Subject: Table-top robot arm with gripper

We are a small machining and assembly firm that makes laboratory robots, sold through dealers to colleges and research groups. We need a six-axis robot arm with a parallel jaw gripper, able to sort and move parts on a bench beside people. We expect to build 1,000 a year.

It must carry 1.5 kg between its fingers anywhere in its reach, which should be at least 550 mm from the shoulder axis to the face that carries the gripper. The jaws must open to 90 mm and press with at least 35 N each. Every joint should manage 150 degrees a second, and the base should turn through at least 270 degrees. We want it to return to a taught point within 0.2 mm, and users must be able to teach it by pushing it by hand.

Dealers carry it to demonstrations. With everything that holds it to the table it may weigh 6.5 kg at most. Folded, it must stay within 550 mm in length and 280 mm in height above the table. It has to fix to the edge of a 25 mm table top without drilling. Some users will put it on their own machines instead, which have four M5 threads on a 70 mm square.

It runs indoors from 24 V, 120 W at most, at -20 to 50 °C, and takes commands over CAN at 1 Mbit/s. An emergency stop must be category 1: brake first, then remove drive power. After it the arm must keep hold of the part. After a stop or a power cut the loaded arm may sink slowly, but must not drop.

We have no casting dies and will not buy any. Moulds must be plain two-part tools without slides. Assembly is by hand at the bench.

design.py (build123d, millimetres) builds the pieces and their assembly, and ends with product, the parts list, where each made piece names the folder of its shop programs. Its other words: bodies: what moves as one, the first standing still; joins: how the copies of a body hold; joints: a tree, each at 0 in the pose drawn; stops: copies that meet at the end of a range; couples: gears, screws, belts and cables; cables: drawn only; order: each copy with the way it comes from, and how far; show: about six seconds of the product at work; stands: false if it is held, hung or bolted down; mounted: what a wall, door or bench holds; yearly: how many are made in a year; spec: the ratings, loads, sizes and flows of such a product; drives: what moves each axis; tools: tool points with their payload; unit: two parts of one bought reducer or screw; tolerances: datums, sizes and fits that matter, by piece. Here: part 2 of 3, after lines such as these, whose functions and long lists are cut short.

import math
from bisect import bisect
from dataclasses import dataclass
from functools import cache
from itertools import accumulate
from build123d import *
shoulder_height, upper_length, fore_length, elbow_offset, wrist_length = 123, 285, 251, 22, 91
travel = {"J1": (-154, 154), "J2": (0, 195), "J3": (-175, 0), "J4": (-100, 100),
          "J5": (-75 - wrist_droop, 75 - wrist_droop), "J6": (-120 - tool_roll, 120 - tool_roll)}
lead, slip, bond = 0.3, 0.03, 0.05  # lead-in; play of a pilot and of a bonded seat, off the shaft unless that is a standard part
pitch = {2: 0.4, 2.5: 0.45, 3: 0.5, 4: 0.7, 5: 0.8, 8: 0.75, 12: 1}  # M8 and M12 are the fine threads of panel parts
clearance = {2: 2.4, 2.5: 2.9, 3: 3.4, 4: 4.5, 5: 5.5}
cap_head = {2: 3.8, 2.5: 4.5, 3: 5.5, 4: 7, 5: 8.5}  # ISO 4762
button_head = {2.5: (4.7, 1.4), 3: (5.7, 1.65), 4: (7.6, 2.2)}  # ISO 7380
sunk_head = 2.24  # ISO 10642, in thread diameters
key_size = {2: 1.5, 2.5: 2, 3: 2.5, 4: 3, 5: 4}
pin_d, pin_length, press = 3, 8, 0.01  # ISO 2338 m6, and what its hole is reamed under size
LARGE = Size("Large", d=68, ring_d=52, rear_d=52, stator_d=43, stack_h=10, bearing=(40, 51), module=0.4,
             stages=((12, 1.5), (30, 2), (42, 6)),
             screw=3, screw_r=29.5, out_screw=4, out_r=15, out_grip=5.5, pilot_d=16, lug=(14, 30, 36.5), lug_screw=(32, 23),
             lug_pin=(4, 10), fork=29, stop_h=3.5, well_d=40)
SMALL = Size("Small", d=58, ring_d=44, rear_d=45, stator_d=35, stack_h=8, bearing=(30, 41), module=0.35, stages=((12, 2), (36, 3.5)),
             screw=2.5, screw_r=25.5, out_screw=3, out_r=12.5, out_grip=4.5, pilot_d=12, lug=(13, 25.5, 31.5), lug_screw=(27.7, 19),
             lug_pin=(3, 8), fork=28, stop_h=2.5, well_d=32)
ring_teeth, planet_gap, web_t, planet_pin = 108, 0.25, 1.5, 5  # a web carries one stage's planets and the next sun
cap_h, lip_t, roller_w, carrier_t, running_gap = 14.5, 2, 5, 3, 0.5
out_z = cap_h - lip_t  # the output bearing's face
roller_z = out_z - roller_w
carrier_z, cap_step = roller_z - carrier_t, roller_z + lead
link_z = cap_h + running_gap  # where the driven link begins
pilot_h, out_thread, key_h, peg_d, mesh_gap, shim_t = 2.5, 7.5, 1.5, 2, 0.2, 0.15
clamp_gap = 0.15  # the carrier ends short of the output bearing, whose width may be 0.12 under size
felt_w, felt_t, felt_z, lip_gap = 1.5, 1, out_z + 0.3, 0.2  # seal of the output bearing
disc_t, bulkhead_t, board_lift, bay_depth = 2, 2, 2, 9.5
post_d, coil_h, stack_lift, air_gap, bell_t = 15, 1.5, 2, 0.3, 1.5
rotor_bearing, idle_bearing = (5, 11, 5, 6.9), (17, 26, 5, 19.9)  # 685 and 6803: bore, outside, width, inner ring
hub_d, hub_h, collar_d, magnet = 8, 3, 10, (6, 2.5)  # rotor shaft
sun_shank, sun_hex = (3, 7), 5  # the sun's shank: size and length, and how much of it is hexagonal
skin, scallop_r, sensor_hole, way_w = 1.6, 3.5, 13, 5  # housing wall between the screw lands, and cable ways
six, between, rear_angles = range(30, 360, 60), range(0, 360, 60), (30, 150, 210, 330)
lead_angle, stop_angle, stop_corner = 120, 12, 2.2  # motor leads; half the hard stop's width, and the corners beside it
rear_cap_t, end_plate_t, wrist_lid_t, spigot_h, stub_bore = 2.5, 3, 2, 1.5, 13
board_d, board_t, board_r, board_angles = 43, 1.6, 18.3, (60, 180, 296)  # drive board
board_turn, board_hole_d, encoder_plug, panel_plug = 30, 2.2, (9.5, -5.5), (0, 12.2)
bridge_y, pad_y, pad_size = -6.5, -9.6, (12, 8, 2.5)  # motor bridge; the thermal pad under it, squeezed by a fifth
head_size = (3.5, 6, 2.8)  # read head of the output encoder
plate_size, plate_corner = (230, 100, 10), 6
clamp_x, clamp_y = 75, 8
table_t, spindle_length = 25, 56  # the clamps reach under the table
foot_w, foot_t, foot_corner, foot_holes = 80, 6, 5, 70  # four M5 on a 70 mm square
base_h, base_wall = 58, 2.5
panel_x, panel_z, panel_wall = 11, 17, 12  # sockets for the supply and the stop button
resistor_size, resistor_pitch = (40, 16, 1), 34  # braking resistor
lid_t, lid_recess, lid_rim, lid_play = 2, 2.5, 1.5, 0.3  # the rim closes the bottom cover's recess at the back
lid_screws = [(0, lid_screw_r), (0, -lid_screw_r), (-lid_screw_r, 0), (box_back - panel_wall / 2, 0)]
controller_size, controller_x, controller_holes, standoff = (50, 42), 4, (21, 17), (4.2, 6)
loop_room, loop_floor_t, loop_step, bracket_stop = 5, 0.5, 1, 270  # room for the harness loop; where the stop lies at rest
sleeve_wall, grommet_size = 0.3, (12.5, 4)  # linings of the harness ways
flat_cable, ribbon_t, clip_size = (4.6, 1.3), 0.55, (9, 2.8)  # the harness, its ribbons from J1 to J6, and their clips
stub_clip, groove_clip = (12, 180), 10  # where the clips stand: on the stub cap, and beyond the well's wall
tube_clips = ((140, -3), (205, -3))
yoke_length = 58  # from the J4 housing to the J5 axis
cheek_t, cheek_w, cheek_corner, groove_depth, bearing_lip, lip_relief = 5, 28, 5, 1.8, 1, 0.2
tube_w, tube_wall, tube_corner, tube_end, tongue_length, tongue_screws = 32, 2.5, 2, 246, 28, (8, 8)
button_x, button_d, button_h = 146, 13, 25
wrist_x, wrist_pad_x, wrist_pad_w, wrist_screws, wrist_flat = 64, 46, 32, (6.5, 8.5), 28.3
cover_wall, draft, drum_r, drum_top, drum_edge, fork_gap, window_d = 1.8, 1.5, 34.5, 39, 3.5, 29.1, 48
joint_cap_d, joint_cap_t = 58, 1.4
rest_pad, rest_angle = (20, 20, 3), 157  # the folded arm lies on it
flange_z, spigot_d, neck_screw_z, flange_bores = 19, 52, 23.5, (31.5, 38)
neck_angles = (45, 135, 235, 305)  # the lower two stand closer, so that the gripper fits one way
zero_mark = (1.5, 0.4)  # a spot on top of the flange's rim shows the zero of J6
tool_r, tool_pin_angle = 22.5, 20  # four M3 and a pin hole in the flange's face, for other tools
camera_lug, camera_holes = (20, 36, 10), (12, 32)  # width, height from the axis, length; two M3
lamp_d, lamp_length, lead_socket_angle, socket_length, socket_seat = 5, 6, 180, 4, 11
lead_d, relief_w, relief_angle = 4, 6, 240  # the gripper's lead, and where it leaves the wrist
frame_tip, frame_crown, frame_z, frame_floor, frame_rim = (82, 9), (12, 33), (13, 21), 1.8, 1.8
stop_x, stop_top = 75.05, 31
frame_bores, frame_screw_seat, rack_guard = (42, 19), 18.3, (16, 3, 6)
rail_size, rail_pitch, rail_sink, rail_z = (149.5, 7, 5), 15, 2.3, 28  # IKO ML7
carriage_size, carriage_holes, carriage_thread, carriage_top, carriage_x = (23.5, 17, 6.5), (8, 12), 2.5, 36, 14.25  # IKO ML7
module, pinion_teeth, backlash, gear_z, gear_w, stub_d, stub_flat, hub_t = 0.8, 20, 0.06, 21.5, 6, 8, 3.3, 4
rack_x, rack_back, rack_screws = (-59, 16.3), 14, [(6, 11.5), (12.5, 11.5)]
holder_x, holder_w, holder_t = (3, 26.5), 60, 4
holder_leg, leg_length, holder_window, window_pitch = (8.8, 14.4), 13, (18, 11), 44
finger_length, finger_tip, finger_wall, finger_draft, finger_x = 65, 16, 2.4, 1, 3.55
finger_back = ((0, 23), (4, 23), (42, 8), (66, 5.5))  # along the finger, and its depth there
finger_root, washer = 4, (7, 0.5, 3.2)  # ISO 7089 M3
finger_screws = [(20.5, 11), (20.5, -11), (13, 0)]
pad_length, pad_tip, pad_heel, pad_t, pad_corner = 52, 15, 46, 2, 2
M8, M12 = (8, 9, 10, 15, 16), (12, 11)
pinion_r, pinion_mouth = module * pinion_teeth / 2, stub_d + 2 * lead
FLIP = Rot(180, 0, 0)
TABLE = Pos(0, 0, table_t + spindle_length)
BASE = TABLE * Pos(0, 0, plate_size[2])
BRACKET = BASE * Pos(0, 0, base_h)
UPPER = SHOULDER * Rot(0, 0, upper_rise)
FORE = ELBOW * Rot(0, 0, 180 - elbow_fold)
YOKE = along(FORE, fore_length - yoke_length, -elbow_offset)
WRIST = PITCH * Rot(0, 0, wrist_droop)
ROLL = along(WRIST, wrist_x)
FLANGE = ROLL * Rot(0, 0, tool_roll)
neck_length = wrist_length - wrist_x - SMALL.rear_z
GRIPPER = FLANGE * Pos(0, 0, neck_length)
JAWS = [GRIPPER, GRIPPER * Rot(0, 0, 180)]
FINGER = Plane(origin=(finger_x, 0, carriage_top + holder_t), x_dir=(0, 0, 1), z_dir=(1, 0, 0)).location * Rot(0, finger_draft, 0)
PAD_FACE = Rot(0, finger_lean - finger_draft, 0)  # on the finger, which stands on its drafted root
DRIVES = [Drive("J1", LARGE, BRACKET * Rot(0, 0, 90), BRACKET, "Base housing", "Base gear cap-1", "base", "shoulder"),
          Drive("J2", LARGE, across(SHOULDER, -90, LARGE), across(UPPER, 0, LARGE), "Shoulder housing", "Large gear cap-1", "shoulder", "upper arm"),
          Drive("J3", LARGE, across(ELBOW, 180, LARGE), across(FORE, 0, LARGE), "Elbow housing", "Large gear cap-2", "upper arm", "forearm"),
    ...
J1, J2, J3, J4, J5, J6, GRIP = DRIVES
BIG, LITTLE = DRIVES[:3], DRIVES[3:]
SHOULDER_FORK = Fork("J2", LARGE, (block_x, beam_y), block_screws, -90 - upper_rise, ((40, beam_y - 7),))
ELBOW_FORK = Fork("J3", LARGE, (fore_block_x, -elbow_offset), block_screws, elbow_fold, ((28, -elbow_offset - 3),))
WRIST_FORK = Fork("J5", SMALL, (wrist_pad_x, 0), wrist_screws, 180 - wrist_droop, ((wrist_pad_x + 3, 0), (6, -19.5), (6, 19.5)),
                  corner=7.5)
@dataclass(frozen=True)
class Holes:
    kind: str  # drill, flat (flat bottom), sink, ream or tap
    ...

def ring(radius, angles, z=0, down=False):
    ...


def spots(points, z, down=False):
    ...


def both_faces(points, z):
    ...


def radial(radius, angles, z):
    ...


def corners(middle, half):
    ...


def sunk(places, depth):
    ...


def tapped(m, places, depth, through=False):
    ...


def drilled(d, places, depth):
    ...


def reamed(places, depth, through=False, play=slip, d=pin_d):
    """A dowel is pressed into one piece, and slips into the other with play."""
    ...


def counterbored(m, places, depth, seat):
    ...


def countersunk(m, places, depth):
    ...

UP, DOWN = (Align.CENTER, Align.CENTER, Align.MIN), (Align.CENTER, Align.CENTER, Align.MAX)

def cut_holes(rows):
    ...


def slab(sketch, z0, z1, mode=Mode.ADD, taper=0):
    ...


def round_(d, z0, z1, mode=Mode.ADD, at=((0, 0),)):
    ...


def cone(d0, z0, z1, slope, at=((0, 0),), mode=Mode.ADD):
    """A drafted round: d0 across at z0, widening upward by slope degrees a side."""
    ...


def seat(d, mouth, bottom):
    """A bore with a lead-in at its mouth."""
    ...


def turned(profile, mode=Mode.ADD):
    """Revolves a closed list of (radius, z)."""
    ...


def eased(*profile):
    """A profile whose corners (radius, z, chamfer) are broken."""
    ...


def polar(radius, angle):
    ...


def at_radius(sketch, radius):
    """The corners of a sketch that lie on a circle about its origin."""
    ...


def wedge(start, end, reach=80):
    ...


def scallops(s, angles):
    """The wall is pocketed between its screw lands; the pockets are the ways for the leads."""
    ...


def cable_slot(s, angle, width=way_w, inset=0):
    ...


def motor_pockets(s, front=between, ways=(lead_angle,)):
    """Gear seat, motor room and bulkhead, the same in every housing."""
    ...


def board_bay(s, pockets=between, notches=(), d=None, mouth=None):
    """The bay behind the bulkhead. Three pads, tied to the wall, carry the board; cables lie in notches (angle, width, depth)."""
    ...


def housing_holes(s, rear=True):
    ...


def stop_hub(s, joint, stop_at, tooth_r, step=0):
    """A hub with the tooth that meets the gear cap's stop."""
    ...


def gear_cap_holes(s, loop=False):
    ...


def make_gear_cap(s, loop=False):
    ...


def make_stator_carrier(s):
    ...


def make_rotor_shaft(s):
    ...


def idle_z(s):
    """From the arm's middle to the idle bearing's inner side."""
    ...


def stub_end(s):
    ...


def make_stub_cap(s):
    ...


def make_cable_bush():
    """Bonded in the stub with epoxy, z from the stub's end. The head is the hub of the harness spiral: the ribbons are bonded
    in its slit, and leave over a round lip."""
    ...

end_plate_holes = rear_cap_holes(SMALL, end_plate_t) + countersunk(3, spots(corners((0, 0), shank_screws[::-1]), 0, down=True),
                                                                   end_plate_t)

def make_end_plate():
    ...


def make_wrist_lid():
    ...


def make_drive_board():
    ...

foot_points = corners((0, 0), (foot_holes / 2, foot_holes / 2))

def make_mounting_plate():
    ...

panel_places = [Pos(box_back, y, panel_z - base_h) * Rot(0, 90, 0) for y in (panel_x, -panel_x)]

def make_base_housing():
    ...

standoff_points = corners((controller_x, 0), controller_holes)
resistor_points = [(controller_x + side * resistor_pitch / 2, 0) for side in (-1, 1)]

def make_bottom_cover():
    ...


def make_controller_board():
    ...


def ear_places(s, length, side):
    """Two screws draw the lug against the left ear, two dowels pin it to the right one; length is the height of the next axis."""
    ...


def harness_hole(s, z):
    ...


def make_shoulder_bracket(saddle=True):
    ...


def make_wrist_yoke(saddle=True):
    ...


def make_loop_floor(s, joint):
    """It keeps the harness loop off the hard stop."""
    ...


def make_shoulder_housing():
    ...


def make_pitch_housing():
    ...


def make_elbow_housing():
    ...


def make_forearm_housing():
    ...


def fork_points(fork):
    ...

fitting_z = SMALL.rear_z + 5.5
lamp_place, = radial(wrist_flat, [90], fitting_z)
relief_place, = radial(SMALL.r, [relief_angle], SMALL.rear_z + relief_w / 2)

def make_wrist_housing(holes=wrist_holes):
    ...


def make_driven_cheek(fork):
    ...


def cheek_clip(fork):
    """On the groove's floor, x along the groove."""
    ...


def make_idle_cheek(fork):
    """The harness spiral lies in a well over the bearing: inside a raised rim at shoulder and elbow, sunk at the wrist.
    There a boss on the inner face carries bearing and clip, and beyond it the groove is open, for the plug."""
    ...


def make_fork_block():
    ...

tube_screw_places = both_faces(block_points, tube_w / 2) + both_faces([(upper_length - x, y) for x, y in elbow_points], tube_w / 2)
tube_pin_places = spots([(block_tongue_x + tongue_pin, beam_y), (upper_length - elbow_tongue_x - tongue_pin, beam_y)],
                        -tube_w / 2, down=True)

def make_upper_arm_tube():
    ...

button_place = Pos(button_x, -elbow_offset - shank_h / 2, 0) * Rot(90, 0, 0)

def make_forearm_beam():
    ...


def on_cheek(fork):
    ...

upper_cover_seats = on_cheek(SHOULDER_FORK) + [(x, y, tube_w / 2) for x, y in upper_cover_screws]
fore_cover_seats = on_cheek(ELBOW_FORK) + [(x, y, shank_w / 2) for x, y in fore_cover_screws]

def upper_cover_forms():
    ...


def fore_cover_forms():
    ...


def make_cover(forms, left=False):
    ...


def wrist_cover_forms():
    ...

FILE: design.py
def make_joint_cap():
    with BuildPart() as cap:
        turned([(0, 0), (window_d / 2 - 1.3, 0), (window_d / 2 - 1.2, -1.5), (window_d / 2 - 0.2, -1.5), (window_d / 2 - 0.1, 0),
                (joint_cap_d / 2, 0), (joint_cap_d / 2 - 0.1, joint_cap_t), (0, joint_cap_t)])
        fillet(cap.edges().filter_by(GeomType.CIRCLE).sort_by(Axis.Z)[-1], 0.8)
    return cap.part


# ---------------------------------------------------------------- tool flange and gripper
flange_top = wrist_length - wrist_x
flange_seat, stop_room = out_z + SMALL.out_grip, cap_h + SMALL.stop_h + 0.4
flange_profile = eased((SMALL.pilot_d / 2, out_z, lead), (SMALL.pad_d / 2, out_z, lead), (SMALL.pad_d / 2, link_z),
                       (SMALL.r, link_z, lead),
                       (SMALL.r, flange_z, lead), ((spigot_d - slip) / 2, flange_z), ((spigot_d - slip) / 2, flange_top, 0.5),
                       (flange_bores[1] / 2, flange_top, lead), (flange_bores[1] / 2, flange_z + 1),
                       (flange_bores[0] / 2, flange_z + 1),
                       (flange_bores[0] / 2, flange_seat), (SMALL.pilot_d / 2, flange_seat))
flange_holes = [*drilled(clearance[3], ring(SMALL.out_r, six, out_z, down=True), SMALL.out_grip),
                *reamed(ring(SMALL.out_r, [180], out_z, down=True), SMALL.out_grip, through=True),
                *tapped(3, ring(tool_r, range(0, 360, 90), flange_top), 5.5), *reamed(ring(tool_r, [tool_pin_angle], flange_top), 5),
                Holes("drill", zero_mark[0], radial(SMALL.r, [90], (link_z + flange_z) / 2), zero_mark[1]),
                *tapped(3, radial(spigot_d / 2, neck_angles, neck_screw_z), (spigot_d - flange_bores[1]) / 2 + 0.2, through=True)]


def make_tool_flange():
    with BuildPart() as flange:
        turned(flange_profile)
        with BuildSketch(mode=Mode.PRIVATE) as groove:  # the gear cap's stop runs here
            Circle(SMALL.r - skin)
            add(stop_hub(SMALL, "J6", 0, SMALL.pad_d / 2 + 5), mode=Mode.SUBTRACT)
        slab(groove.sketch, stop_room, link_z, Mode.SUBTRACT)
        cut_holes(flange_holes)
    return flange.part


neck_places = radial(SMALL.r - 0.2, neck_angles, neck_screw_z - neck_length)
lead_socket_place, = radial(wrist_flat, [lead_socket_angle], fitting_z)
camera_points = [(x * camera_holes[0] / 2, camera_holes[1]) for x in (-1, 1)]
gripper_holes = [*housing_holes(SMALL, rear=False), *tapped(3, spots(camera_points, 0), camera_lug[2], through=True),
                 *countersunk(3, neck_places, 3.2), Holes("flat", socket_seat, sunk([lead_socket_place], -1), 1),
                 *tapped(8, [lead_socket_place], socket_length + 0.5)]


def make_gripper_housing():
    with BuildPart() as housing:
        with BuildSketch() as outline:
            Circle(SMALL.r)
            with Locations((0, camera_lug[1] / 2)):
                RectangleRounded(*camera_lug[:2], 2)
            fillet(at_radius(outline, SMALL.r), scallop_r)
        extrude(amount=-camera_lug[2])
        round_(SMALL.d, -camera_lug[2], flange_z - neck_length)
        board_bay(SMALL, pockets=(), d=spigot_d, mouth=flange_z - neck_length)
        motor_pockets(SMALL)
        cut_holes(gripper_holes)
    return housing.part


rail_points = [((k - 4.5) * rail_pitch, 0) for k in range(10)]
rail_screw_points = [p for p in rail_points if abs(p[0]) > rail_pitch]  # the middle two holes lie over the pinion
frame_holes = [*counterbored(2.5, ring(SMALL.screw_r, six, frame_z[1]), frame_z[1] - cap_h, frame_z[1] - frame_screw_seat),
               *tapped(2, spots(rail_screw_points, rail_z), 4.5)]


def make_gripper_frame():
    wing_x = SMALL.r + frame_rim
    half_width = lambda x: frame_tip[1] + (frame_crown[1] - frame_tip[1]) * (frame_tip[0] - x) / (frame_tip[0] - frame_crown[0])
    with BuildPart() as frame:
        with BuildSketch(Plane.XY.offset(frame_z[0])) as diamond:
            Polygon(*[(i * x, i * y) for i in (1, -1) for x, y in (
                frame_tip, frame_crown, (-frame_crown[0], frame_crown[1]), (-frame_tip[0], frame_tip[1]))], align=None)
            fillet([v for v in diamond.vertices() if abs(v.X) < 20], 30)
            fillet([v for v in diamond.vertices() if abs(v.X) > 80], 3)
        extrude(amount=frame_z[1] - frame_z[0])
        with BuildSketch(Plane.XY.offset(frame_z[1])) as stops:  # they keep the carriages on the rail
            add(diamond.sketch_local)
            Rectangle(2 * stop_x, 80, mode=Mode.SUBTRACT)
        extrude(amount=stop_top - frame_z[1])
        with BuildSketch(Plane.XY.offset(frame_z[1])) as rib:  # it carries the rail over the pinion
            add(stops.sketch_local)
            Rectangle(2 * stop_x + 2, rail_size[1])
            fillet([v for v in rib.vertices() if abs(abs(v.Y) - rail_size[1] / 2) < 1e-4], scallop_r)
        extrude(amount=rail_z - frame_z[1])
        with BuildSketch(Plane.XY.offset(frame_z[0])) as wings:  # pocketed from behind
            for side in (-1, 1):
                Polygon(*[(side * x, side * k * (half_width(x) - frame_rim))
                          for x, k in ((wing_x, -1), (stop_x, -1), (stop_x, 1), (wing_x, 1))], align=None)
            fillet(wings.vertices(), scallop_r)
        extrude(amount=frame_z[1] - frame_z[0] - frame_floor, mode=Mode.SUBTRACT)
        with BuildSketch(Plane.XY.offset(frame_z[1])), GridLocations(0, 2 * (rack_back + 0.1) + rack_guard[1], 1, 2):
            RectangleRounded(*rack_guard[:2], 1)  # they keep the racks in mesh
        extrude(amount=rack_guard[2])
        seat(SMALL.d + slip, frame_z[0], cap_h)
        slab(scallops(SMALL, between), cap_h, stop_room, Mode.SUBTRACT)
        round_(frame_bores[0], cap_h, frame_z[1] - frame_floor, Mode.SUBTRACT)
        round_(frame_bores[1], cap_h, rail_z, Mode.SUBTRACT)
        cut_holes(frame_holes)
    return frame.part


hub_top = out_z + hub_t
hub_profile = eased((0, out_z + pilot_h + 0.3), (SMALL.pilot_d / 2, out_z + pilot_h + 0.3), (SMALL.pilot_d / 2, out_z, lead),
                    (SMALL.pad_d / 2, out_z, lead),
                    (SMALL.pad_d / 2, hub_top, lead), (8, hub_top), (8, gear_z - 2.5), (6, gear_z - 0.5), (6, gear_z),
                    ((stub_d - bond) / 2, gear_z), ((stub_d - bond) / 2, gear_z + gear_w, lead), (0, gear_z + gear_w))
hub_holes = countersunk(3, ring(SMALL.out_r, six, hub_top), hub_t) + reamed(ring(SMALL.out_r, [180], hub_top), hub_t, through=True)


def make_pinion_hub():
    with BuildPart() as hub:
        turned(hub_profile)
        with Locations((stub_flat + 1, 0, gear_z)):  # the flat drives the pinion
            Box(2, stub_d, gear_w, align=UP, mode=Mode.SUBTRACT)
        cut_holes(hub_holes)
    return hub.part


def pinion_bore():
    with BuildSketch() as bore:
        Circle(stub_d / 2)
        with Locations((stub_flat + slip + 1, 0)):
            Rectangle(2, stub_d, mode=Mode.SUBTRACT)
    return bore.sketch


def make_pinion():
    base_r, root_r, tip_r = pinion_r * math.cos(math.radians(20)), pinion_r - 1.25 * module, pinion_r + module
    involute = lambda r: math.tan(math.acos(base_r / r)) - math.acos(base_r / r)
    half = lambda r: math.degrees((math.pi * module / 2 - backlash) / (2 * pinion_r) + involute(pinion_r) - involute(r))
    radii = [base_r + (tip_r - base_r) * (k / 5) ** 2 for k in range(6)]
    with BuildSketch() as tooth:
        with BuildLine():
            for side in (-1, 1):
                Spline(*[polar(r, side * half(r)) for r in radii])
            ThreePointArc(polar(tip_r, -half(tip_r)), (tip_r, 0), polar(tip_r, half(tip_r)))
            Polyline(polar(base_r, half(base_r)), (0, 0), polar(base_r, -half(base_r)))
        make_face()
        Circle(root_r - 1, mode=Mode.SUBTRACT)
    with BuildPart() as pinion:
        with BuildSketch():
            Circle(root_r)
            with PolarLocations(0, pinion_teeth):
                add(tooth.sketch)
        extrude(amount=gear_w)
        slab(pinion_bore(), 0, gear_w, Mode.SUBTRACT)
        cut_holes([Holes("sink", pinion_mouth, [FLIP, Pos(0, 0, gear_w)], pinion_mouth / 2)])
    return pinion.part


rack_pitch = math.pi * module
rack_gaps = range(math.ceil(rack_x[0] / rack_pitch + 0.4), math.ceil(rack_x[1] / rack_pitch - 0.4))


def make_rack():
    half = lambda y: rack_pitch / 4 + backlash / 2 + (pinion_r - y) * math.tan(math.radians(20))
    tip, root = pinion_r - module, pinion_r + 1.25 * module
    with BuildPart() as rack:
        with BuildSketch():
            with Locations((rack_x[0], tip)):
                Rectangle(rack_x[1] - rack_x[0], rack_back - tip, align=Align.MIN)
            with Locations(*[(k * rack_pitch, 0) for k in rack_gaps]):
                Polygon((-half(tip), tip), (half(tip), tip), (half(root), root), (-half(root), root), align=None,
                        mode=Mode.SUBTRACT)
        extrude(amount=gear_w)
        cut_holes(rack_holes)
    return rack.part


holder_top = carriage_top + holder_t
carriage_points = corners((carriage_x, 0), (carriage_holes[0] / 2, carriage_holes[1] / 2))
rack_holes = tapped(2.5, spots(rack_screws, gear_w), gear_w, through=True)
holder_holes = [*counterbored(2, spots(carriage_points, holder_top), holder_t, 2),
                *tapped(3, spots(finger_screws, holder_top), holder_t, through=True),
                *counterbored(2.5, spots([(x, -y) for x, y in rack_screws], holder_top), holder_top - gear_z - gear_w, 2.5)]


def make_finger_carrier():
    with BuildPart() as holder:
        with BuildSketch(Plane.XY.offset(carriage_top)):
            with Locations((sum(holder_x) / 2, 0)):
                RectangleRounded(holder_x[1] - holder_x[0], holder_w, 2)
                with GridLocations(0, window_pitch, 1, 2):  # lightening windows
                    RectangleRounded(*holder_window, scallop_r, mode=Mode.SUBTRACT)
        extrude(amount=holder_t)
        with Locations((holder_x[0], -holder_leg[1], gear_z + gear_w)):  # the leg reaches down to the rack
            Box(leg_length, holder_leg[1] - holder_leg[0], carriage_top - gear_z - gear_w, align=Align.MIN)
        cut_holes(holder_holes)
    return holder.part


finger_holes = drilled(clearance[3], [FINGER.inverse() * p for p in spots(finger_screws, holder_top, down=True)],
                       finger_root + lead)


def finger_outline(wall=0):
    flank = wall * math.hypot(1, (holder_w - finger_tip) / 2 / finger_length)
    width = lambda x: holder_w / 2 - (holder_w - finger_tip) / 2 * x / finger_length - flank
    x0, x1 = finger_root if wall else 0, finger_length - wall
    with BuildSketch() as outline:
        Polygon((x0, -width(x0)), (x1, -width(x1)), (x1, width(x1)), (x0, width(x0)), align=None)
        fillet(outline.vertices(), 1 if wall else 1.5)
    return outline.sketch


def finger_side(past=30):
    """All that lies under the finger's curved back."""
    end = finger_length + past
    with BuildPart() as under:
        with BuildSketch(Plane.XZ) as side:
            Polygon((-past, -past), (end, -past), (end, finger_back[-1][1]), *finger_back[:0:-1], (-past, finger_back[0][1]),
                    align=None)
            fillet([v for v in side.vertices() if abs(v.X - finger_back[2][0]) < 1e-4], 60)
        extrude(amount=holder_w, both=True)
    return under.part


@cache
def finger_forms():
    """x along the finger, z outward from its gripping face: a tray whose walls fall toward the tip."""
    with BuildPart() as outside:
        slab(finger_outline(), 0, finger_back[0][1] + 1, taper=-finger_draft)
        add(finger_side(), mode=Mode.INTERSECT)
        split(bisect_by=Plane(PAD_FACE))
    with BuildPart() as room:
        slab(finger_outline(finger_wall), finger_wall, finger_back[0][1] + 2, taper=-finger_draft)
        fillet(room.edges().group_by(Axis.Z)[0], 0.8)
    return outside.part, room.part


def make_finger():
    outside, room = finger_forms()
    with BuildPart() as finger:
        add(outside)
        add(room, mode=Mode.SUBTRACT)
        cut_holes(finger_holes)
    return finger.part


pad_outline = [(finger_length - pad_length, -pad_heel / 2), (finger_length - 0.5, -pad_tip / 2),
               (finger_length - 0.5, pad_tip / 2), (finger_length - pad_length, pad_heel / 2)]


def make_finger_pad():
    with BuildPart() as pad:
        with BuildSketch() as outline:
            Polygon(*pad_outline, align=None)
            fillet(outline.vertices(), pad_corner)
        extrude(amount=pad_t)
    return pad.part


# ---------------------------------------------------------------- bought parts
def make_screw(standard, m, length):
    with BuildPart() as screw:
        shank = [(0, -length), (0.39 * m, -length), (m / 2, 0.11 * m - length)]
        if standard == "ISO10642":
            top, head = 0, [(m / 2, (1 - sunk_head) * m / 2), (sunk_head * m / 2, 0)]
        elif standard == "ISO7380":
            d, top = button_head[m]
            head = [(m / 2, 0), (d / 2, 0), (d / 2, 0.15 * top), (0.46 * d, 0.4 * top), (0.36 * d, 0.75 * top), (0.24 * d, top)]
        else:
            top, head = m, [(m / 2, 0), (cap_head[m] / 2, 0), (cap_head[m] / 2, 0.9 * m), (cap_head[m] / 2 - 0.08 * m, m)]
        turned([*shank, *head, (0, top)])
        with BuildSketch(Plane.XY.offset(top)):
            RegularPolygon((key_size[m] - (0 if standard == "ISO4762" else 0.5)) / 2, 6, major_radius=False)
        extrude(amount=-(0.55 if standard == "ISO4762" else 0.36) * m, mode=Mode.SUBTRACT)
    return screw.part


def make_round(d, length, edge=0.2, bore=0):
    """Pins, magnets, standoffs, washers and bearing rings."""
    with BuildPart() as piece:
        turned(eased((bore / 2, 0), (d / 2, 0, edge), (d / 2, length, edge), (bore / 2, length)))
    return piece.part


def make_ball_ring(bearing, outer):
    # balls, cage and shields are drawn as part of the outer ring
    bore, d, width, split = bearing
    return make_round(d, width, lead, split + 0.1) if outer else make_round(split, width, 0.05, bore)


def make_roller_ring(s, outer):
    # a slim crossed roller bearing; its rollers are drawn as a ridge on the inner ring
    race, edge = sum(s.bearing) / 4 + (0.02 if outer else -0.02), s.bearing[outer] / 2
    middle = roller_z + roller_w / 2
    with BuildPart() as piece:
        turned(eased((edge, roller_z, 0.15), (race, roller_z), (race, middle - 1.2), (race + 1.2, middle), (race, middle + 1.2),
                     (race, out_z), (edge, out_z, 0.15)))
    return piece.part


def make_stator(s):
    """Twelve wound teeth; z from the housing's ledge."""
    yoke_r, r = post_d / 2 + 2, s.stator_d / 2
    with BuildPart() as stator:
        with BuildSketch(Plane.XY.offset(-stack_lift)):
            Circle(r)
            Circle(r - 1.2, mode=Mode.SUBTRACT)
            with PolarLocations(r, 12, 15):
                Rectangle(4, 1.5, mode=Mode.SUBTRACT)
            Circle(yoke_r)
            Circle(post_d / 2, mode=Mode.SUBTRACT)
        extrude(amount=-s.stack_h)
        with Locations((0, 0, -stack_lift - s.stack_h / 2)), PolarLocations((yoke_r + r - 1.4) / 2, 12):
            Box(r - yoke_r - 0.6, 4.4, s.stack_h + 2 * coil_h)
    return stator.part


def make_rotor(s):
    """Bell, yoke and fourteen magnets."""
    inner, outer, back, end = s.stator_d / 2 + air_gap, s.motor_d / 2 - running_gap, running_gap - s.motor_room, -stack_lift - s.stack_h
    with BuildPart() as rotor:
        turned([(hub_d / 2, s.hub_z - hub_h), (6, s.hub_z - hub_h), (6, back), (outer, back), (outer, -stack_lift), (inner, -stack_lift),
                (inner, end), (inner + 1.5, end), (inner + 1.5, back + bell_t), (6, back + bell_t), (6, s.hub_z), (hub_d / 2, s.hub_z)])
        with Locations((0, 0, -stack_lift)), PolarLocations(inner, 14):
            Box(2.4, 1.2, s.stack_h, align=DOWN, mode=Mode.SUBTRACT)
        round_(7, back, back + bell_t, Mode.SUBTRACT, at=[polar(inner - 5, a) for a in six])
    return rotor.part


def make_ring_gear(s):
    """Three keys sit between the housing's lands."""
    # the reducer's teeth are drawn as their pitch circles
    outer_r, nose_r = (s.ring_d - slip) / 2, max(s.bearing[0] / 2 + 3.6, s.pitch_r + 1.5 * s.module)  # the nose clears the teeth's roots
    peg = make_round(peg_d - bond, disc_t + lead, lead)
    with BuildPart() as gear:
        with BuildSketch(Plane.XY.offset(s.gear_z)):
            Circle(s.ring_d / 2 + key_h)
            Circle(s.ring_d / 2 - 1, mode=Mode.SUBTRACT)
            with PolarLocations(s.ring_d / 2, 6, 30):
                Rectangle(10, s.land + bond, mode=Mode.SUBTRACT)
            with Locations(*ring(s.ring_d / 2, (0, lead_angle, 180))):
                Rectangle(10, s.ring_d / 2, mode=Mode.SUBTRACT)
        extrude(amount=-s.gear_z)
        turned([(outer_r - 1, s.gear_z - 1), (outer_r + 2, s.gear_z - 1), (outer_r + 2, s.gear_z + 2)], Mode.SUBTRACT)  # lead-in of the keys
        turned(eased((s.pitch_r, s.gear_z), (outer_r, s.gear_z), (outer_r, roller_z, lead), (nose_r, roller_z),
                     (nose_r, carrier_z - planet_gap), (s.pitch_r, carrier_z - planet_gap)))
        add(Pos(peg_d - s.ring_d / 2, 0, s.seat_z + 0.2) * peg)
        with Locations(*ring(s.ring_d / 2, [lead_angle], carrier_z)):  # window for the read head
            Box(10, head_size[1] + bond, 5, align=UP, mode=Mode.SUBTRACT)
    return gear.part


def make_shim(s):
    """It lies in the gear cap's bearing seat, picked by thickness so that the cap clamps the bearing as it seats."""
    with BuildPart() as shim:
        round_(s.bearing[1] - 0.2, 0, shim_t)
        round_(s.pad_d + 2 * felt_w, 0, shim_t, Mode.SUBTRACT)
    return shim.part


def make_felt_seal(s):
    """Its bore is drawn into the pad that it wipes."""
    with BuildPart() as felt:
        round_(s.pad_d + 2 * felt_w - bond, 0, felt_t)
        round_(s.pad_d - 0.6, 0, felt_t, Mode.SUBTRACT)
    return felt.part


def make_sleeve(s):
    """A soft slit tube, flattened in its slot, that leads the harness past rotor and gears."""
    with BuildPart() as sleeve:
        slab(cable_slot(s, 0, inset=slip), s.bay_z, cap_h)
        slab(cable_slot(s, 0, inset=slip + sleeve_wall), s.bay_z, cap_h, Mode.SUBTRACT)
    return sleeve.part

def make_grommet():
    """Slit from one side, narrower than the ribbons; it grips them where they leave the loop."""
    with BuildPart() as grommet:
        add(make_round(grommet_size[0] - bond, grommet_size[1], lead))
        with Locations((0, -flat_cable[0] / 2, 0)):
            Box(ribbon_t - 0.4, *grommet_size, align=(Align.CENTER, Align.MIN, Align.MIN), mode=Mode.SUBTRACT)
    return grommet.part


def make_cable_clip():
    """The ribbons run along x, under two lips."""
    with BuildPart() as clip:
        add(make_round(*clip_size, lead))
        with Locations((0, 0, clip_size[1] / 2)):
            Box(clip_size[0], flat_cable[0], ribbon_t, mode=Mode.SUBTRACT)
            Box(clip_size[0], flat_cable[1], clip_size[1], align=UP, mode=Mode.SUBTRACT)
    return clip.part


def make_strain_relief():
    """Moulded on the gripper's lead: a square neck between two flanges that straddle the wall, and a tapered tail."""
    with BuildPart() as relief:
        for width, z, height in ((relief_w + 3, -skin - 1.6, 1.2), (relief_w, -skin - 0.4, skin + 0.4), (relief_w + 3, 0, 1.2)):
            with Locations((0, 0, z)):
                Box(relief_w, width, height, align=UP)
        cone(relief_w - 0.2, 1.2, 6, -4)
        round_(lead_d, -skin - 2, 6, Mode.SUBTRACT)
    return relief.part


def make_rest_pad():
    """A flat pad, as it lies stuck on the shoulder housing."""
    length, width, thick = rest_pad
    half = math.degrees(length / 2 / LARGE.r)
    with BuildPart() as pad:
        with BuildSketch():
            Circle(LARGE.r + thick)
            Circle(LARGE.r, mode=Mode.SUBTRACT)
            wedge(-half, half)
        extrude(amount=width / 2, both=True)
    return pad.part


def make_braking_resistor():
    with BuildPart() as resistor:
        with Locations((controller_x, 0, 0)):
            Box(*resistor_size, align=UP)
        cut_holes(drilled(clearance[2], spots(resistor_points, resistor_size[2]), resistor_size[2]))
    return resistor.part


def make_planet_carrier(s):
    """The output flange. Its seat is shorter than the narrowest bearing, so that the driven link's pad clamps the inner ring."""
    # the planets, and each web with the next stage's sun, turn on their own but are drawn in one with the flange
    face, z = out_z - clamp_gap, s.gear_z
    with BuildPart() as carrier:
        turned(eased((0, carrier_z), (s.bearing[0] / 2 + 1.5, carrier_z), (s.bearing[0] / 2 + 1.5, roller_z), (s.bearing[0] / 2, roller_z),
                     (s.bearing[0] / 2, face, lead), ((s.pilot_d - slip) / 2, face), ((s.pilot_d - slip) / 2, out_z + pilot_h, lead),
                     (0, out_z + pilot_h)))
        for stage, (teeth, width) in enumerate(s.stages, 1):
            sun_r, web_z = s.module * teeth / 2, z + width + 2 * planet_gap
            centres = [polar((s.pitch_r + sun_r) / 2, a) for a in (0, 120, 240)]
            round_(s.pitch_r - sun_r - 2 * mesh_gap, z + planet_gap, z + planet_gap + width, at=centres)
            round_(planet_pin, z + planet_gap, web_z, at=centres)
            if stage > 1:
                round_(2 * (sun_r + mesh_gap + 0.1), z, z + planet_gap + width)
            if stage < len(s.stages):
                round_(s.pitch_r + sun_r + planet_pin + 3, web_z, web_z + web_t)
            z = web_z + web_t
        round_(s.out_screw, out_z, out_z - out_thread, Mode.SUBTRACT, at=[polar(s.out_r, a) for a in six])
        round_(pin_d - press, out_z, out_z - pin_length / 2, Mode.SUBTRACT, at=[(-s.out_r, 0)])
    return carrier.part


def make_sun(s):
    """The round end of its shank centres it, the hexagon carries the torque, and retaining compound keeps it in."""
    shank_r, (teeth, width) = (sun_shank[0] - slip) / 2, s.stages[0]
    sun_r, top = s.module * teeth / 2, planet_gap + width
    with BuildPart() as sun:
        turned(eased((0, -sun_shank[1]), (shank_r, -sun_shank[1], lead), (shank_r, 0), (sun_r, 0), (sun_r, top, 0.2), (0, top)))
        with BuildSketch():
            RegularPolygon(sun_shank[0] / 2, 6, major_radius=False)
        extrude(amount=-sun_hex)
    return sun.part


def make_block(*size):
    """Read heads and thermal pads."""
    with BuildPart() as block:
        Box(*size, align=UP)
    return block.part


def rail_section(play=0):
    with BuildSketch(Plane.YZ) as section:
        with Locations((0, rail_size[2] / 2)):
            Rectangle(rail_size[1] + 2 * play, rail_size[2] + 2 * play)
        with Locations(*[(side * rail_size[1] / 2, rail_size[2] - 1.5) for side in (-1, 1)]):
            Circle(0.7 - play, mode=Mode.SUBTRACT)
    return section.sketch


def make_rail():
    with BuildPart() as rail:
        extrude(rail_section(), rail_size[0] / 2, both=True)
        cut_holes(counterbored(2, spots(rail_points, rail_size[2]), rail_size[2], rail_sink))
    return rail.part


def make_carriage():
    top = carriage_top - rail_z
    with BuildPart() as carriage:
        with Locations((carriage_x, 0, top)):
            Box(*carriage_size, align=DOWN)
        extrude(rail_section(0.02), rail_size[0], both=True, mode=Mode.SUBTRACT)
        round_(2, top, top - carriage_thread, Mode.SUBTRACT, at=carriage_points)
        round_(2 - pitch[2], top, top - carriage_thread - pitch[2], Mode.SUBTRACT, at=carriage_points)
    return carriage.part


def make_fitting(*profile):
    """Buttons, sockets and the lamp: z = 0 on the face that they are screwed against."""
    # a button's head moves, but is drawn in one with its body
    with BuildPart() as fitting:
        turned(eased(*profile))
    return fitting.part


def make_socket(size, length):
    """A panel socket: its thread in the wall, a collar, and the thread for the plug's ring round the contacts' well."""
    r, top = size[0] / 2, size[1]
    return make_fitting((0, -length), (r, -length, lead), (r, 0), (1.3 * r, 0), (1.3 * r, 2, lead), (r, 2), (r, top, lead),
                        (0.7 * r, top), (0.7 * r, 2), (0, 2))


def make_elbow_plug(size):
    """z = 0 on its socket's wall; the cable leaves along y."""
    # the threaded ring turns, but is drawn in one with the plug
    thread_d, top, d, height, tail = size
    r, nose_r = thread_d / 2, 0.35 * thread_d - bond
    with BuildPart() as plug:
        turned(eased((0, 2), (nose_r, 2, lead), (nose_r, top), (r, top), (r, 3), (d / 2, 3, lead), (d / 2, top + 2, lead),
                     (d / 2 - 0.7, top + 2), (d / 2 - 0.7, height + 0.4 * d, 1), (0, height + 0.4 * d)))
        with Locations((0, 0, height)):
            Cone(0.3 * d, 0.24 * d, tail, rotation=(-90, 0, 0), align=UP)
    return plug.part


def make_clamp_frame():
    """A 50 mm G-clamp of T-section; z = 0 on the table, the spindle on the axis."""
    top, low = plate_size[2], -table_t - 16
    with BuildPart() as frame:
        for width, thick, inset in ((16, 5, 1), (5, 11, 0)):
            inner, throat = top + 11 + inset, 48 + inset
            with BuildSketch(Plane.YZ) as bow:
                Polygon((0, low - width), (48 + width, low - width), (48 + width, top + 11 + width), (20, top + 11 + width),
                        (0, top + 9 + width / 2),
                        (0, top + 4 + inset), (20, inner), (throat, inner), (throat, low - inset), (0, low - inset), align=None)
                fillet(bow.vertices().group_by(Axis.X)[-1], 6 + width)
                fillet([v for v in bow.vertices() if abs(v.X - throat) < 1e-4], 6 + inset)
            extrude(amount=thick / 2, both=True)
        turned([(0, top), (10, top), (10, top + 2), (7, top + 7), (7, top + 16), (4, top + 19), (0, top + 19)])
        round_(17, low + 1, low - 17)
        round_(8, low + 1, low - 17, Mode.SUBTRACT)
    return frame.part


def make_clamp_spindle():
    with BuildPart() as spindle:
        turned([(0, -spindle_length), (6, -spindle_length), (6, -44), (4, -44), (4, -7), (9, -3), (9, 0), (0, 0)])
        with Locations((0, 0, -50)):
            Cylinder(2.5, 60, rotation=(0, 90, 0))
    return spindle.part


# ---------------------------------------------------------------- where the copies stand
def on_ledge(d, z=0):
    return d.at * Pos(0, 0, d.size.seat_z + z)


def behind(d):
    return d.at * Pos(0, 0, d.size.rear_z) * FLIP


def board_place(d):
    return d.at * Pos(0, 0, d.size.board_z) * FLIP * Rot(0, 0, -board_turn)


def cap_place(d):
    """Where the harness passes a drive, the cap's slot lies over it."""
    return d.at * Rot(0, 0, 180)


def spiral_hand(d):
    """1 if the harness spiral runs outward the way that its joint counts; the longer part of the travel winds it up."""
    return 1 if sum(travel[d.joint]) > 0 else -1


def bush_place(d):
    """The slit stands square to the stub cap's clip, so that the ribbons rise to it untwisted."""
    return behind(d) * Pos(0, 0, stub_end(d.size)) * Rot(0, 0, 90 * spiral_hand(d) - stub_clip[1])


def each(frames, places):
    return [frame * place for frame in frames for place in places]


def cheeks(frame, fork):
    """The driven cheek, on the left, and the idle one."""
    return each([frame], both_faces([(0, 0)], fork.size.fork))


def cover_screws(frame, seats):
    return [frame * p for x, y, z in seats for p in both_faces([(x, y)], z + cover_wall)]


FORKS = [(UPPER, SHOULDER_FORK), (FORE, ELBOW_FORK), (WRIST, WRIST_FORK)]
BRACKETS = {J1: shoulder_height - base_h, J4: yoke_length}
LID = J1.at * Pos(0, 0, lid_recess - lid_t - base_h)
CONTROLLER = LID * Pos(controller_x, 0, standoff[1])
CLAMPS = [TABLE * Pos(side * clamp_x, clamp_y, 0) for side in (-1, 1)]
RELIEF, SOCKET = ROLL * relief_place, GRIPPER * lead_socket_place
STUBS, STUB_CAPS = (J2, J3, J5), ("Large stub cap-1", "Large stub cap-2", "Small stub cap-1")
CLIPS = [*[d.at * ring(stub_clip[0], [stub_clip[1]], d.size.rear_z)[0] for d in STUBS],
         *[frame * cheek_clip(fork) for frame, fork in FORKS], *each([UPPER], spots(tube_clips, tube_w / 2))]
CARRIAGE, RACK, RAIL = Pos(0, 0, rail_z), Pos(0, 0, gear_z + gear_w) * FLIP, GRIPPER * Pos(0, 0, rail_z)

# Screws that clamp metal get medium thread locker.
SCREWS = {"Large cap screw": ("ISO4762", 3, 16), "Small cap screw": ("ISO4762", 2.5, 16), "Frame screw": ("ISO4762", 2.5, 25),
          "Large output screw": ("ISO4762", 4, 12), "Small output screw": ("ISO4762", 3, 10), "Hub screw": ("ISO10642", 3, 10),
          "Large rear screw": ("ISO10642", 3, 8), "Small rear screw": ("ISO7380", 2.5, 8), "Board screw": ("ISO4762", 2, 5),
          "Large lug screw": ("ISO4762", 4, 12), "Small lug screw": ("ISO4762", 3, 10), "Cheek screw": ("ISO10642", 4, 12),
          "Wrist cheek screw": ("ISO10642", 3, 10), "Tube screw, thread lock": ("ISO7380", 4, 8),
          "End plate screw": ("ISO10642", 3, 10),
          "Cover screw": ("ISO7380", 2.5, 6), "Foot screw": ("ISO4762", 5, 14), "Bottom screw": ("ISO10642", 2.5, 6),
          "Controller screw": ("ISO7380", 3, 6), "Neck screw": ("ISO10642", 3, 8), "Rail screw": ("ISO4762", 2, 6),
          "Carriage screw": ("ISO4762", 2, 4), "Rack screw": ("ISO4762", 2.5, 16), "Finger screw": ("ISO7380", 3, 8),
          "Resistor screw": ("ISO4762", 2, 3), "Camera screw": ("ISO7380", 3, 6)}

if __name__ == "__main__":
    screw = {name: make_screw(*sizes) for name, sizes in SCREWS.items()}
    gear_cap, stator_carrier, stub_cap, stator, rotor, ring_gear, planet_carrier, sun = ({s: make(s) for s in (LARGE, SMALL)} for make in (
        make_gear_cap, make_stator_carrier, make_stub_cap, make_stator, make_rotor, make_ring_gear, make_planet_carrier, make_sun))
    roller_inner, roller_outer = ({s: make_roller_ring(s, outer) for s in (LARGE, SMALL)} for outer in (False, True))
    shim, felt_seal, shaft = ({s: make(s) for s in (LARGE, SMALL)} for make in (make_shim, make_felt_seal, make_rotor_shaft))
    grommet, cable_bush, cable_clip = make_grommet(), make_cable_bush(), make_cable_clip()
    code_ring = {s: make_round(s.bearing[0] + 6, carrier_t - 0.6, bore=s.bearing[0] + 3 + bond) for s in (LARGE, SMALL)}
    rotor_inner, rotor_outer, idle_inner, idle_outer = (make_ball_ring(b, outer) for b in (rotor_bearing, idle_bearing)
                                                        for outer in (False, True))
    rotor_seats = [on_ledge(d, -d.size.post_h + k * rotor_bearing[2]) for d in DRIVES for k in (1, 0)]
    drive_board, pin, shaft_magnet = make_drive_board(), make_round(pin_d, pin_length, lead), make_round(*magnet)
    read_head, thermal_pad, spacer = make_block(*head_size), make_block(*pad_size), make_round(*standoff, 0.1, 3)
    wrist_cover, joint_cap, base_socket = make_cover(wrist_cover_forms()), make_joint_cap(), make_socket(M12, panel_wall)
    teach_button = make_fitting((0, -4), (4, -4, lead), (4, 0), (button_d / 2, 0), (button_d / 2, button_h - 5, 1.5),
                                (4.5, button_h - 5), (4.5, button_h, 2), (0, button_h))
    lamp = make_fitting((0, -lamp_length), (lamp_d / 2, -lamp_length, lead), (lamp_d / 2, 0), (4.5, 0), (4.5, 1.2, 0.6),
                        (1.6, 1.2), (1.6, 2.2, 0.8), (0, 2.2))
    lug_pin, finger_washer = {s: make_round(*s.lug_pin, lead) for s in (LARGE, SMALL)}, make_round(*washer[:2], 0.05, washer[2])
    clamp_frame, clamp_spindle = make_clamp_frame(), make_clamp_spindle()
    carriage, rack, holder, finger, finger_pad = make_carriage(), make_rack(), make_finger_carrier(), make_finger(), make_finger_pad()

    assembly = Compound(children=[
        TABLE * make_mounting_plate(),  # Mounting plate-1
        *[p * clamp_frame for p in CLAMPS],  # Table clamp
        *[p * Pos(0, 0, -table_t) * clamp_spindle for p in CLAMPS],  # Clamp spindle
        J1.at * make_base_housing(),  # Base housing-1
        LID * make_bottom_cover(),  # Bottom cover-1
        *[LID * p * spacer for p in spots(standoff_points, 0)],  # Standoff
        CONTROLLER * make_controller_board(),  # Controller board-1
        J1.at * panel_places[0] * base_socket,  # Supply socket-1
        J1.at * panel_places[1] * base_socket,  # Stop socket-1
        LID * Pos(0, 0, lid_t) * make_braking_resistor(),  # Braking resistor-1
        BRACKET * make_shoulder_bracket(),  # Shoulder bracket-1
        J2.at * make_shoulder_housing(),  # Shoulder housing-1
        J2.at * Pos(0, 0, link_z - LARGE.fork) * Rot(0, 0, rest_angle) * make_rest_pad(),  # Rest pad-1
        cheeks(UPPER, SHOULDER_FORK)[0] * make_driven_cheek(SHOULDER_FORK),  # Shoulder driven cheek-1
        cheeks(UPPER, SHOULDER_FORK)[1] * make_idle_cheek(SHOULDER_FORK),  # Shoulder idle cheek-1
        UPPER * make_fork_block(),  # Fork block-1
        UPPER * make_upper_arm_tube(),  # Upper arm tube-1
        J3.at * make_elbow_housing(),  # Elbow housing-1
        UPPER * make_cover(upper_cover_forms(), left=True),  # Upper arm cover left-1
        UPPER * make_cover(upper_cover_forms()),  # Upper arm cover right-1
        cheeks(FORE, ELBOW_FORK)[0] * make_driven_cheek(ELBOW_FORK),  # Elbow driven cheek-1
        cheeks(FORE, ELBOW_FORK)[1] * make_idle_cheek(ELBOW_FORK),  # Elbow idle cheek-1
        FORE * make_forearm_beam(),  # Forearm beam-1
        behind(J4) * make_end_plate(),  # Forearm end plate-1
        J4.at * make_forearm_housing(),  # Forearm housing-1
        FORE * make_cover(fore_cover_forms(), left=True),  # Forearm cover left-1
        FORE * make_cover(fore_cover_forms()),  # Forearm cover right-1
        *[p * joint_cap for p in each([UPPER, FORE], both_faces([(0, 0)], drum_top))],  # Joint cap
        FORE * button_place * teach_button,  # Teach button-1
        YOKE * make_wrist_yoke(),  # Wrist yoke-1
        J5.at * make_pitch_housing(),  # Pitch housing-1
        cheeks(WRIST, WRIST_FORK)[0] * make_driven_cheek(WRIST_FORK),  # Wrist driven cheek-1
        cheeks(WRIST, WRIST_FORK)[1] * make_idle_cheek(WRIST_FORK),  # Wrist idle cheek-1
        *[WRIST * p * wrist_cover for p in (FLIP, Pos())],  # Wrist cover
        J6.at * make_wrist_housing(),  # Wrist housing-1
        behind(J6) * make_wrist_lid(),  # Wrist lid-1
        ROLL * lamp_place * lamp,  # Status lamp-1
        RELIEF * make_strain_relief(),  # Lead strain relief-1
        SOCKET * make_socket(M8, socket_length),  # Lead socket-1
        SOCKET * make_elbow_plug(M8),  # Lead plug-1
        FLANGE * make_tool_flange(),  # Tool flange-1
        GRIPPER * make_gripper_housing(),  # Gripper housing-1
        GRIPPER * make_gripper_frame(),  # Gripper frame-1
        GRIPPER * make_pinion_hub(),  # Pinion hub-1
        GRIPPER * Pos(0, 0, gear_z) * make_pinion(),  # Pinion-1
        RAIL * make_rail(),  # Rail-1
        *[p * CARRIAGE * carriage for p in JAWS],  # Rail carriage
        *[p * RACK * rack for p in JAWS],  # Rack
        *[p * holder for p in JAWS],  # Finger carrier
        *[p * FINGER * finger for p in JAWS],  # Finger
        *[p * FINGER * PAD_FACE * FLIP * finger_pad for p in JAWS],  # Finger pad
        cap_place(J1) * make_gear_cap(LARGE, loop=True),  # Base gear cap-1
        cap_place(J4) * make_gear_cap(SMALL, loop=True),  # Forearm gear cap-1
        *[d.at * gear_cap[LARGE] for d in (J2, J3)],  # Large gear cap
        *[d.at * gear_cap[SMALL] for d in (J5, GRIP)],  # Small gear cap
        J6.at * gear_cap[SMALL],  # Wrist gear cap-1
        *[behind(d) * stub_cap[LARGE] for d in (J2, J3)],  # Large stub cap
        behind(J5) * stub_cap[SMALL],  # Small stub cap-1
        *[on_ledge(d) * stator_carrier[LARGE] for d in BIG],  # Large stator carrier
        *[on_ledge(d) * stator_carrier[SMALL] for d in LITTLE],  # Small stator carrier
        *[on_ledge(d) * stator[LARGE] for d in BIG],  # Large stator
        *[on_ledge(d) * stator[SMALL] for d in LITTLE],  # Small stator
        *[on_ledge(d) * rotor[LARGE] for d in BIG],  # Large rotor
        *[on_ledge(d) * rotor[SMALL] for d in LITTLE],  # Small rotor
        *[on_ledge(d) * shaft[LARGE] for d in BIG],  # Large rotor shaft
        *[on_ledge(d) * shaft[SMALL] for d in LITTLE],  # Small rotor shaft
        *[p * rotor_inner for p in rotor_seats],  # Rotor bearing inner
        *[p * rotor_outer for p in rotor_seats],  # Rotor bearing outer
        *[on_ledge(d, d.size.magnet_z) * shaft_magnet for d in DRIVES],  # Encoder magnet
        *[on_ledge(d, disc_t) * sun[LARGE] for d in BIG],  # Large sun
        *[on_ledge(d, disc_t) * sun[SMALL] for d in LITTLE],  # Small sun
        *[d.at * ring_gear[LARGE] for d in BIG],  # Large ring gear
        *[d.at * ring_gear[SMALL] for d in LITTLE],  # Small ring gear
        *[d.at * Pos(0, 0, out_z) * shim[LARGE] for d in BIG],  # Large shim
        *[d.at * Pos(0, 0, out_z) * shim[SMALL] for d in LITTLE],  # Small shim
        *[d.at * Pos(0, 0, felt_z) * felt_seal[LARGE] for d in BIG],  # Large felt seal
        *[d.at * Pos(0, 0, felt_z) * felt_seal[SMALL] for d in LITTLE],  # Small felt seal
        J1.at * make_sleeve(LARGE),  # Base sleeve-1
        J4.at * make_sleeve(SMALL),  # Forearm sleeve-1
        *[d.out * harness_hole(d.size, d.size.loop_z + loop_room) * grommet for d in (J1, J4)],  # Cable grommet
        *[bush_place(d) * cable_bush for d in STUBS],  # Cable bush
        *[p * cable_clip for p in CLIPS],  # Cable clip
        BRACKET * Pos(0, 0, LARGE.loop_z - loop_floor_t) * make_loop_floor(LARGE, "J1"),  # Large loop floor-1
        YOKE * Pos(0, 0, SMALL.loop_z - loop_floor_t) * make_loop_floor(SMALL, "J4"),  # Small loop floor-1
        *[d.out * planet_carrier[LARGE] for d in BIG],  # Large planet carrier
        *[d.out * planet_carrier[SMALL] for d in LITTLE],  # Small planet carrier
        *[d.at * roller_inner[LARGE] for d in BIG],  # Large output bearing inner
        *[d.at * roller_outer[LARGE] for d in BIG],  # Large output bearing outer
        *[d.at * roller_inner[SMALL] for d in LITTLE],  # Small output bearing inner
        *[d.at * roller_outer[SMALL] for d in LITTLE],  # Small output bearing outer
        *[d.at * Pos(0, 0, carrier_z + lead) * code_ring[LARGE] for d in BIG],  # Large encoder ring
        *[d.at * Pos(0, 0, carrier_z + lead) * code_ring[SMALL] for d in LITTLE],  # Small encoder ring
        *[d.at * ring(d.size.bearing[0] / 2 + 5.2, [lead_angle], carrier_z)[0] * read_head for d in DRIVES],  # Encoder head
        *[board_place(d) * drive_board for d in DRIVES],  # Drive board
        *[board_place(d) * Pos(0, pad_y, -board_lift) * thermal_pad for d in DRIVES],  # Thermal pad
        *[frame * Pos(0, 0, idle_z(fork.size)) * idle_inner for frame, fork in FORKS],  # Idle bearing inner
        *[frame * Pos(0, 0, idle_z(fork.size)) * idle_outer for frame, fork in FORKS],  # Idle bearing outer
        *[BRACKET * p * FLIP * lug_pin[LARGE] for p in ear_places(LARGE, BRACKETS[J1], 1)],  # Large lug dowel
        *[YOKE * p * FLIP * lug_pin[SMALL] for p in ear_places(SMALL, BRACKETS[J4], 1)],  # Small lug dowel
        *[d.out * Pos(-d.size.out_r, 0, out_z - pin_length / 2) * pin for d in DRIVES],  # Output dowel
        *[frame * p * pin for frame, fork in FORKS for p in both_faces(fork_points(fork)[1], fork.size.fork - pin_length / 2)],  # Cheek dowel
        *[UPPER * p * FLIP * pin for p in tube_pin_places],  # Tube dowel
        *[d.at * p * screw["Large cap screw"] for d in BIG for p in gear_cap_holes(LARGE)[1].places],  # Large cap screw
        *[d.at * p * screw["Small cap screw"] for d in LITTLE[:3] for p in gear_cap_holes(SMALL)[1].places],  # Small cap screw
        *[GRIPPER * p * screw["Frame screw"] for p in ring(SMALL.screw_r, six, frame_screw_seat)],  # Frame screw
        *[d.out * p * screw["Large output screw"] for d in BIG for p in ring(LARGE.out_r, six, out_z + LARGE.out_grip)],  # Large output screw
        *[d.out * p * screw["Small output screw"] for d in LITTLE[:3] for p in ring(SMALL.out_r, six, out_z + SMALL.out_grip)],  # Small output screw
        *[GRIPPER * p * screw["Hub screw"] for p in ring(SMALL.out_r, six, hub_top)],  # Hub screw
        *[behind(d) * p * screw["Large rear screw"] for d in (J2, J3) for p in ring(LARGE.screw_r, rear_angles, rear_cap_t)],  # Large rear screw
        *[behind(d) * p * screw["Small rear screw"] for d, t in ((J4, end_plate_t), (J5, rear_cap_t), (J6, wrist_lid_t))
          for p in ring(SMALL.screw_r, rear_angles, t)],  # Small rear screw
        *[d.at * p * screw["Board screw"] for d in DRIVES for p in ring(board_r, board_angles, d.size.board_z - board_t, down=True)],  # Board screw
        *[BRACKET * p * screw["Large lug screw"] for p in ear_places(LARGE, BRACKETS[J1], -1)],  # Large lug screw
        *[YOKE * p * screw["Small lug screw"] for p in ear_places(SMALL, BRACKETS[J4], -1)],  # Small lug screw
        *[frame * p * screw["Cheek screw"] for frame, fork in FORKS[:2] for p in both_faces(fork_points(fork)[0], LARGE.fork + cheek_t)],  # Cheek screw
        *[WRIST * p * screw["Wrist cheek screw"] for p in both_faces(fork_points(WRIST_FORK)[0], SMALL.fork + cheek_t)],  # Wrist cheek screw
        *[UPPER * p * screw["Tube screw, thread lock"] for p in tube_screw_places],  # Tube screw, thread lock
        *[behind(J4) * p * screw["End plate screw"] for p in end_plate_holes[-1].places],  # End plate screw
        *[p * screw["Cover screw"] for p in cover_screws(UPPER, upper_cover_seats) + cover_screws(FORE, fore_cover_seats)
          + cover_screws(WRIST, on_cheek(WRIST_FORK))],  # Cover screw
        *[BASE * p * screw["Foot screw"] for p in spots(foot_points, foot_t)],  # Foot screw
        *[LID * p * screw["Bottom screw"] for p in spots(lid_screws, 0, down=True)],  # Bottom screw
        *[LID * p * screw["Controller screw"] for p in spots(standoff_points, standoff[1] + board_t)],  # Controller screw
        *[GRIPPER * p * screw["Neck screw"] for p in neck_places],  # Neck screw
        *[GRIPPER * p * screw["Camera screw"] for p in spots(camera_points, 0)],  # Camera screw
        *[LID * p * screw["Resistor screw"] for p in spots(resistor_points, lid_t + resistor_size[2])],  # Resistor screw
        *[RAIL * p * screw["Rail screw"] for p in spots(rail_screw_points, rail_size[2] - rail_sink)],  # Rail screw
        *[p * screw["Carriage screw"] for p in each(JAWS, holder_holes[1].places)],  # Carriage screw
        *[p * screw["Rack screw"] for p in each(JAWS, holder_holes[-1].places)],  # Rack screw
        *[p * finger_washer for p in each(JAWS, spots(finger_screws, holder_top + finger_root))],  # Finger washer
        *[p * screw["Finger screw"] for p in each(JAWS, spots(finger_screws, holder_top + finger_root + washer[1]))],  # Finger screw
    ])


# ---------------------------------------------------------------- parts list
def made(material, finish, *names):
    return {name: {"folder": name.lower().replace(" ", "_"), "material": material, "finish": finish} for name in names}


def bought(what, material, finish, grams, **more):
    return {"bought": what, "material": material, "finish": finish, "grams": grams, **more}


def thread(male, d, points, z0, z1):
    return [{"male": male, "d": d, "pitch": pitch[d], "from": [x, y, z0], "to": [x, y, z1]} for x, y in points]


def panel_part(what, finish, grams, d, length):
    return bought(what, "brass", finish, grams, threads=thread(True, d, [(0, 0)], 0, -length))


def panel_socket(what, grams, size, length, plugged_in=True):
    """The plugs at the base belong to the outside adapter and to the stop button's lead, and are left out with them."""
    coupling = [{"male": True, "d": size[0], "pitch": 1, "from": [0, 0, size[1]], "to": [0, 0, 2]}] * plugged_in
    return bought(what, "brass", "nickel", grams, threads=thread(True, size[0], [(0, 0)], 0, -length) + coupling)


def elbow_plug(what, grams, size):
    return bought(what, "TPU and brass", "black plastic", grams,
                  threads=[{"male": False, "d": size[0], "pitch": 1, "from": [0, 0, 3], "to": [0, 0, size[1]]}])


def drive_parts(s, motor, bearing, grams):
    reducer = f"planetary reducer {s.ratio:.0f}:1, {len(s.stages)} stages, module {s.module}, case-hardened"
    out_threads = thread(False, s.out_screw, [polar(s.out_r, a) for a in six], out_z - clamp_gap, out_z - out_thread)
    parts = {"stator": bought(motor, "electrical steel and copper", "copper", grams[0]),
             "rotor": bought(motor, "steel", "blackened steel", grams[1]),
             "ring gear": bought(reducer, "steel", "steel", grams[2]), "sun": bought(reducer, "steel", "steel", grams[3]),
             "planet carrier": bought(reducer, "aluminium and steel", "steel", grams[4], threads=out_threads),
             "output bearing inner": bought(bearing, "bearing steel", "steel", grams[5]),
             "output bearing outer": bought(bearing, "bearing steel", "steel", grams[5]),
             "shim": bought(f"shim washer for a {s.bearing[1]} mm bore, 0.05 to 0.3 thick as measured", "stainless steel",
                            "stainless steel", 0.3),
             "felt seal": bought(f"oiled felt ring for a shaft of {s.pad_d}, {s.pad_d + 2 * felt_w:g} x {felt_t}, self-adhesive", "felt", "grey felt", 0.1),
             "encoder ring": bought(f"magnetic encoder ring, bore {s.bearing[0] + 3}", "bonded ferrite", "#4a3a30 plastic", 2)}
    return {f"{s.name} {name}": part for name, part in parts.items()}


ALU, BLACK, GREY, COVER = "aluminium 6061-T6", "#1d1e20 anodised aluminium", "#47484b anodised aluminium", "#2c2d30 plastic"
RAIL_SET = "miniature profile rail size 7, IKO ML7, cut to 149.5, with two carriages of 4.7 N m static pitch moment"
CLAMP, BRIGHT = "G-clamp 50 mm", ("Neck screw", "Camera screw", "Finger screw")
pieces = {
    **made(ALU, "#dc2f38 anodised aluminium", "Mounting plate"),
    **made(ALU, BLACK, "Base housing", "Shoulder bracket", "Shoulder housing", "Elbow housing", "Base gear cap", "Large gear cap",
           "Large stub cap", "Fork block", "Forearm beam", "Gripper frame", "Finger carrier", "Pinion hub",
           *[f"{joint} {side} cheek" for joint in ("Shoulder", "Elbow", "Wrist") for side in ("driven", "idle")]),
    **made(ALU, GREY, "Forearm end plate", "Forearm housing", "Wrist yoke", "Pitch housing", "Wrist housing", "Tool flange",
           "Gripper housing", "Forearm gear cap", "Small gear cap", "Small stub cap"),
    "Wrist gear cap": {"folder": "small_gear_cap", "material": ALU, "finish": "#dfa455 anodised aluminium"},
    **made(ALU, "aluminium", "Large stator carrier", "Small stator carrier"),
    **made("aluminium 6063-T6", "aluminium", "Upper arm tube"),
    **made("aluminium 5052-H32", BLACK, "Bottom cover", "Wrist lid"),
    **made("aluminium 7075-T6", BLACK, "Rack"),
    **made("stainless steel 303", "stainless steel", "Large rotor shaft", "Small rotor shaft"),
    **made("alloy steel 42CrMo4", "blackened steel", "Pinion"),
    **made("PC-ABS", COVER, "Upper arm cover left", "Upper arm cover right", "Forearm cover left", "Forearm cover right", "Cable bush"),
    **made("PC-ABS", "#47484b plastic", "Wrist cover"),
    **made("PC-ABS", "#5a1420 plastic", "Joint cap"),
    **made("PA6-GF30", "#4b4a4c plastic", "Finger"),
    **made("PET", "white plastic", "Large loop floor", "Small loop floor"),
    **made("rubber NBR", "black rubber", "Finger pad"),
    **made("FR4", "green", "Drive board", "Controller board"),
    **drive_parts(LARGE, "frameless brushless motor 4310, outer rotor, 24 V, KV260, 0.2 N m rated, 0.8 N m peak, with thermistor",
                  "crossed roller bearing RAU4005, 40 x 51 x 5", (73, 41, 82, 0.8, 108, 16)),

    **drive_parts(SMALL, "frameless brushless motor 3508, outer rotor, 24 V, 0.15 N m rated, 0.4 N m peak, with thermistor",
                  "crossed roller bearing RAU3005, 30 x 41 x 5", (42, 27, 35, 0.7, 47, 12.5)),
    **{f"Rotor bearing {part}": {"bought": "BEARING 685"} for part in ("inner", "outer")},
    **{f"Idle bearing {part}": {"bought": "BEARING 6803"} for part in ("inner", "outer")},
    **{name: {"bought": f"ISO2338 {pin_d}x{pin_length}"} for name in ("Output dowel", "Cheek dowel", "Tube dowel")},
    **{f"{s.name} lug dowel": {"bought": f"ISO2338 {s.lug_pin[0]}x{s.lug_pin[1]}"} for s in (LARGE, SMALL)},
    "Finger washer": {"bought": "ISO7089 M3"},
    **{name: {"bought": f"{standard} M{m}x{length}", **({"finish": "zinc steel"} if name in BRIGHT else {})}
       for name, (standard, m, length) in SCREWS.items()},
    "Standoff": {"bought": "STANDOFF M3x6"},
    "Encoder magnet": bought("angle sensor magnet 6 x 2.5, N35SH, magnetised across its diameter", "NdFeB", "nickel", 0.5),
    "Encoder head": bought("absolute magnetic encoder read head, 3.3 V, with lead and plug", "epoxy", "black plastic", 0.2),
    **{f"{name} sleeve": bought("slit silicone cable sleeve 10 mm, cut to length", "silicone", "white rubber", 0.4)
       for name in ("Base", "Forearm")},
    "Cable grommet": bought("slit grommet for flat cable, for a 12.5 mm hole", "rubber NBR", "black rubber", 0.6),
    "Cable clip": bought(f"self-adhesive clip for flat cable {flat_cable[0]} x {ribbon_t}", "PA6", "white plastic", 0.15),
    "Rest pad": bought("self-adhesive rubber pad 20 x 20 x 3", "rubber EPDM", "black rubber", 1.5),
    "Braking resistor": bought("thick-film braking resistor on steel, 8.2 ohms, for pulses of 50 J, with lead and plug", "stainless steel",
                               "#2f5f9f paint", 6),
    "Thermal pad": bought("thermal pad 12 x 8 x 2.5, 6 W/mK, self-adhesive", "silicone", "#8fb0d8 rubber", 0.6),
    "Rail": bought(RAIL_SET, "stainless steel", "stainless steel", 33),
    "Rail carriage": bought(RAIL_SET, "stainless steel", "blackened steel", 10,
                            threads=thread(False, 2, carriage_points, carriage_top - rail_z,
                                           carriage_top - rail_z - carriage_thread)),
    "Table clamp": bought(CLAMP, "ductile iron", "#68686b paint", 230),
    "Clamp spindle": bought(CLAMP, "steel", "zinc steel", 43),
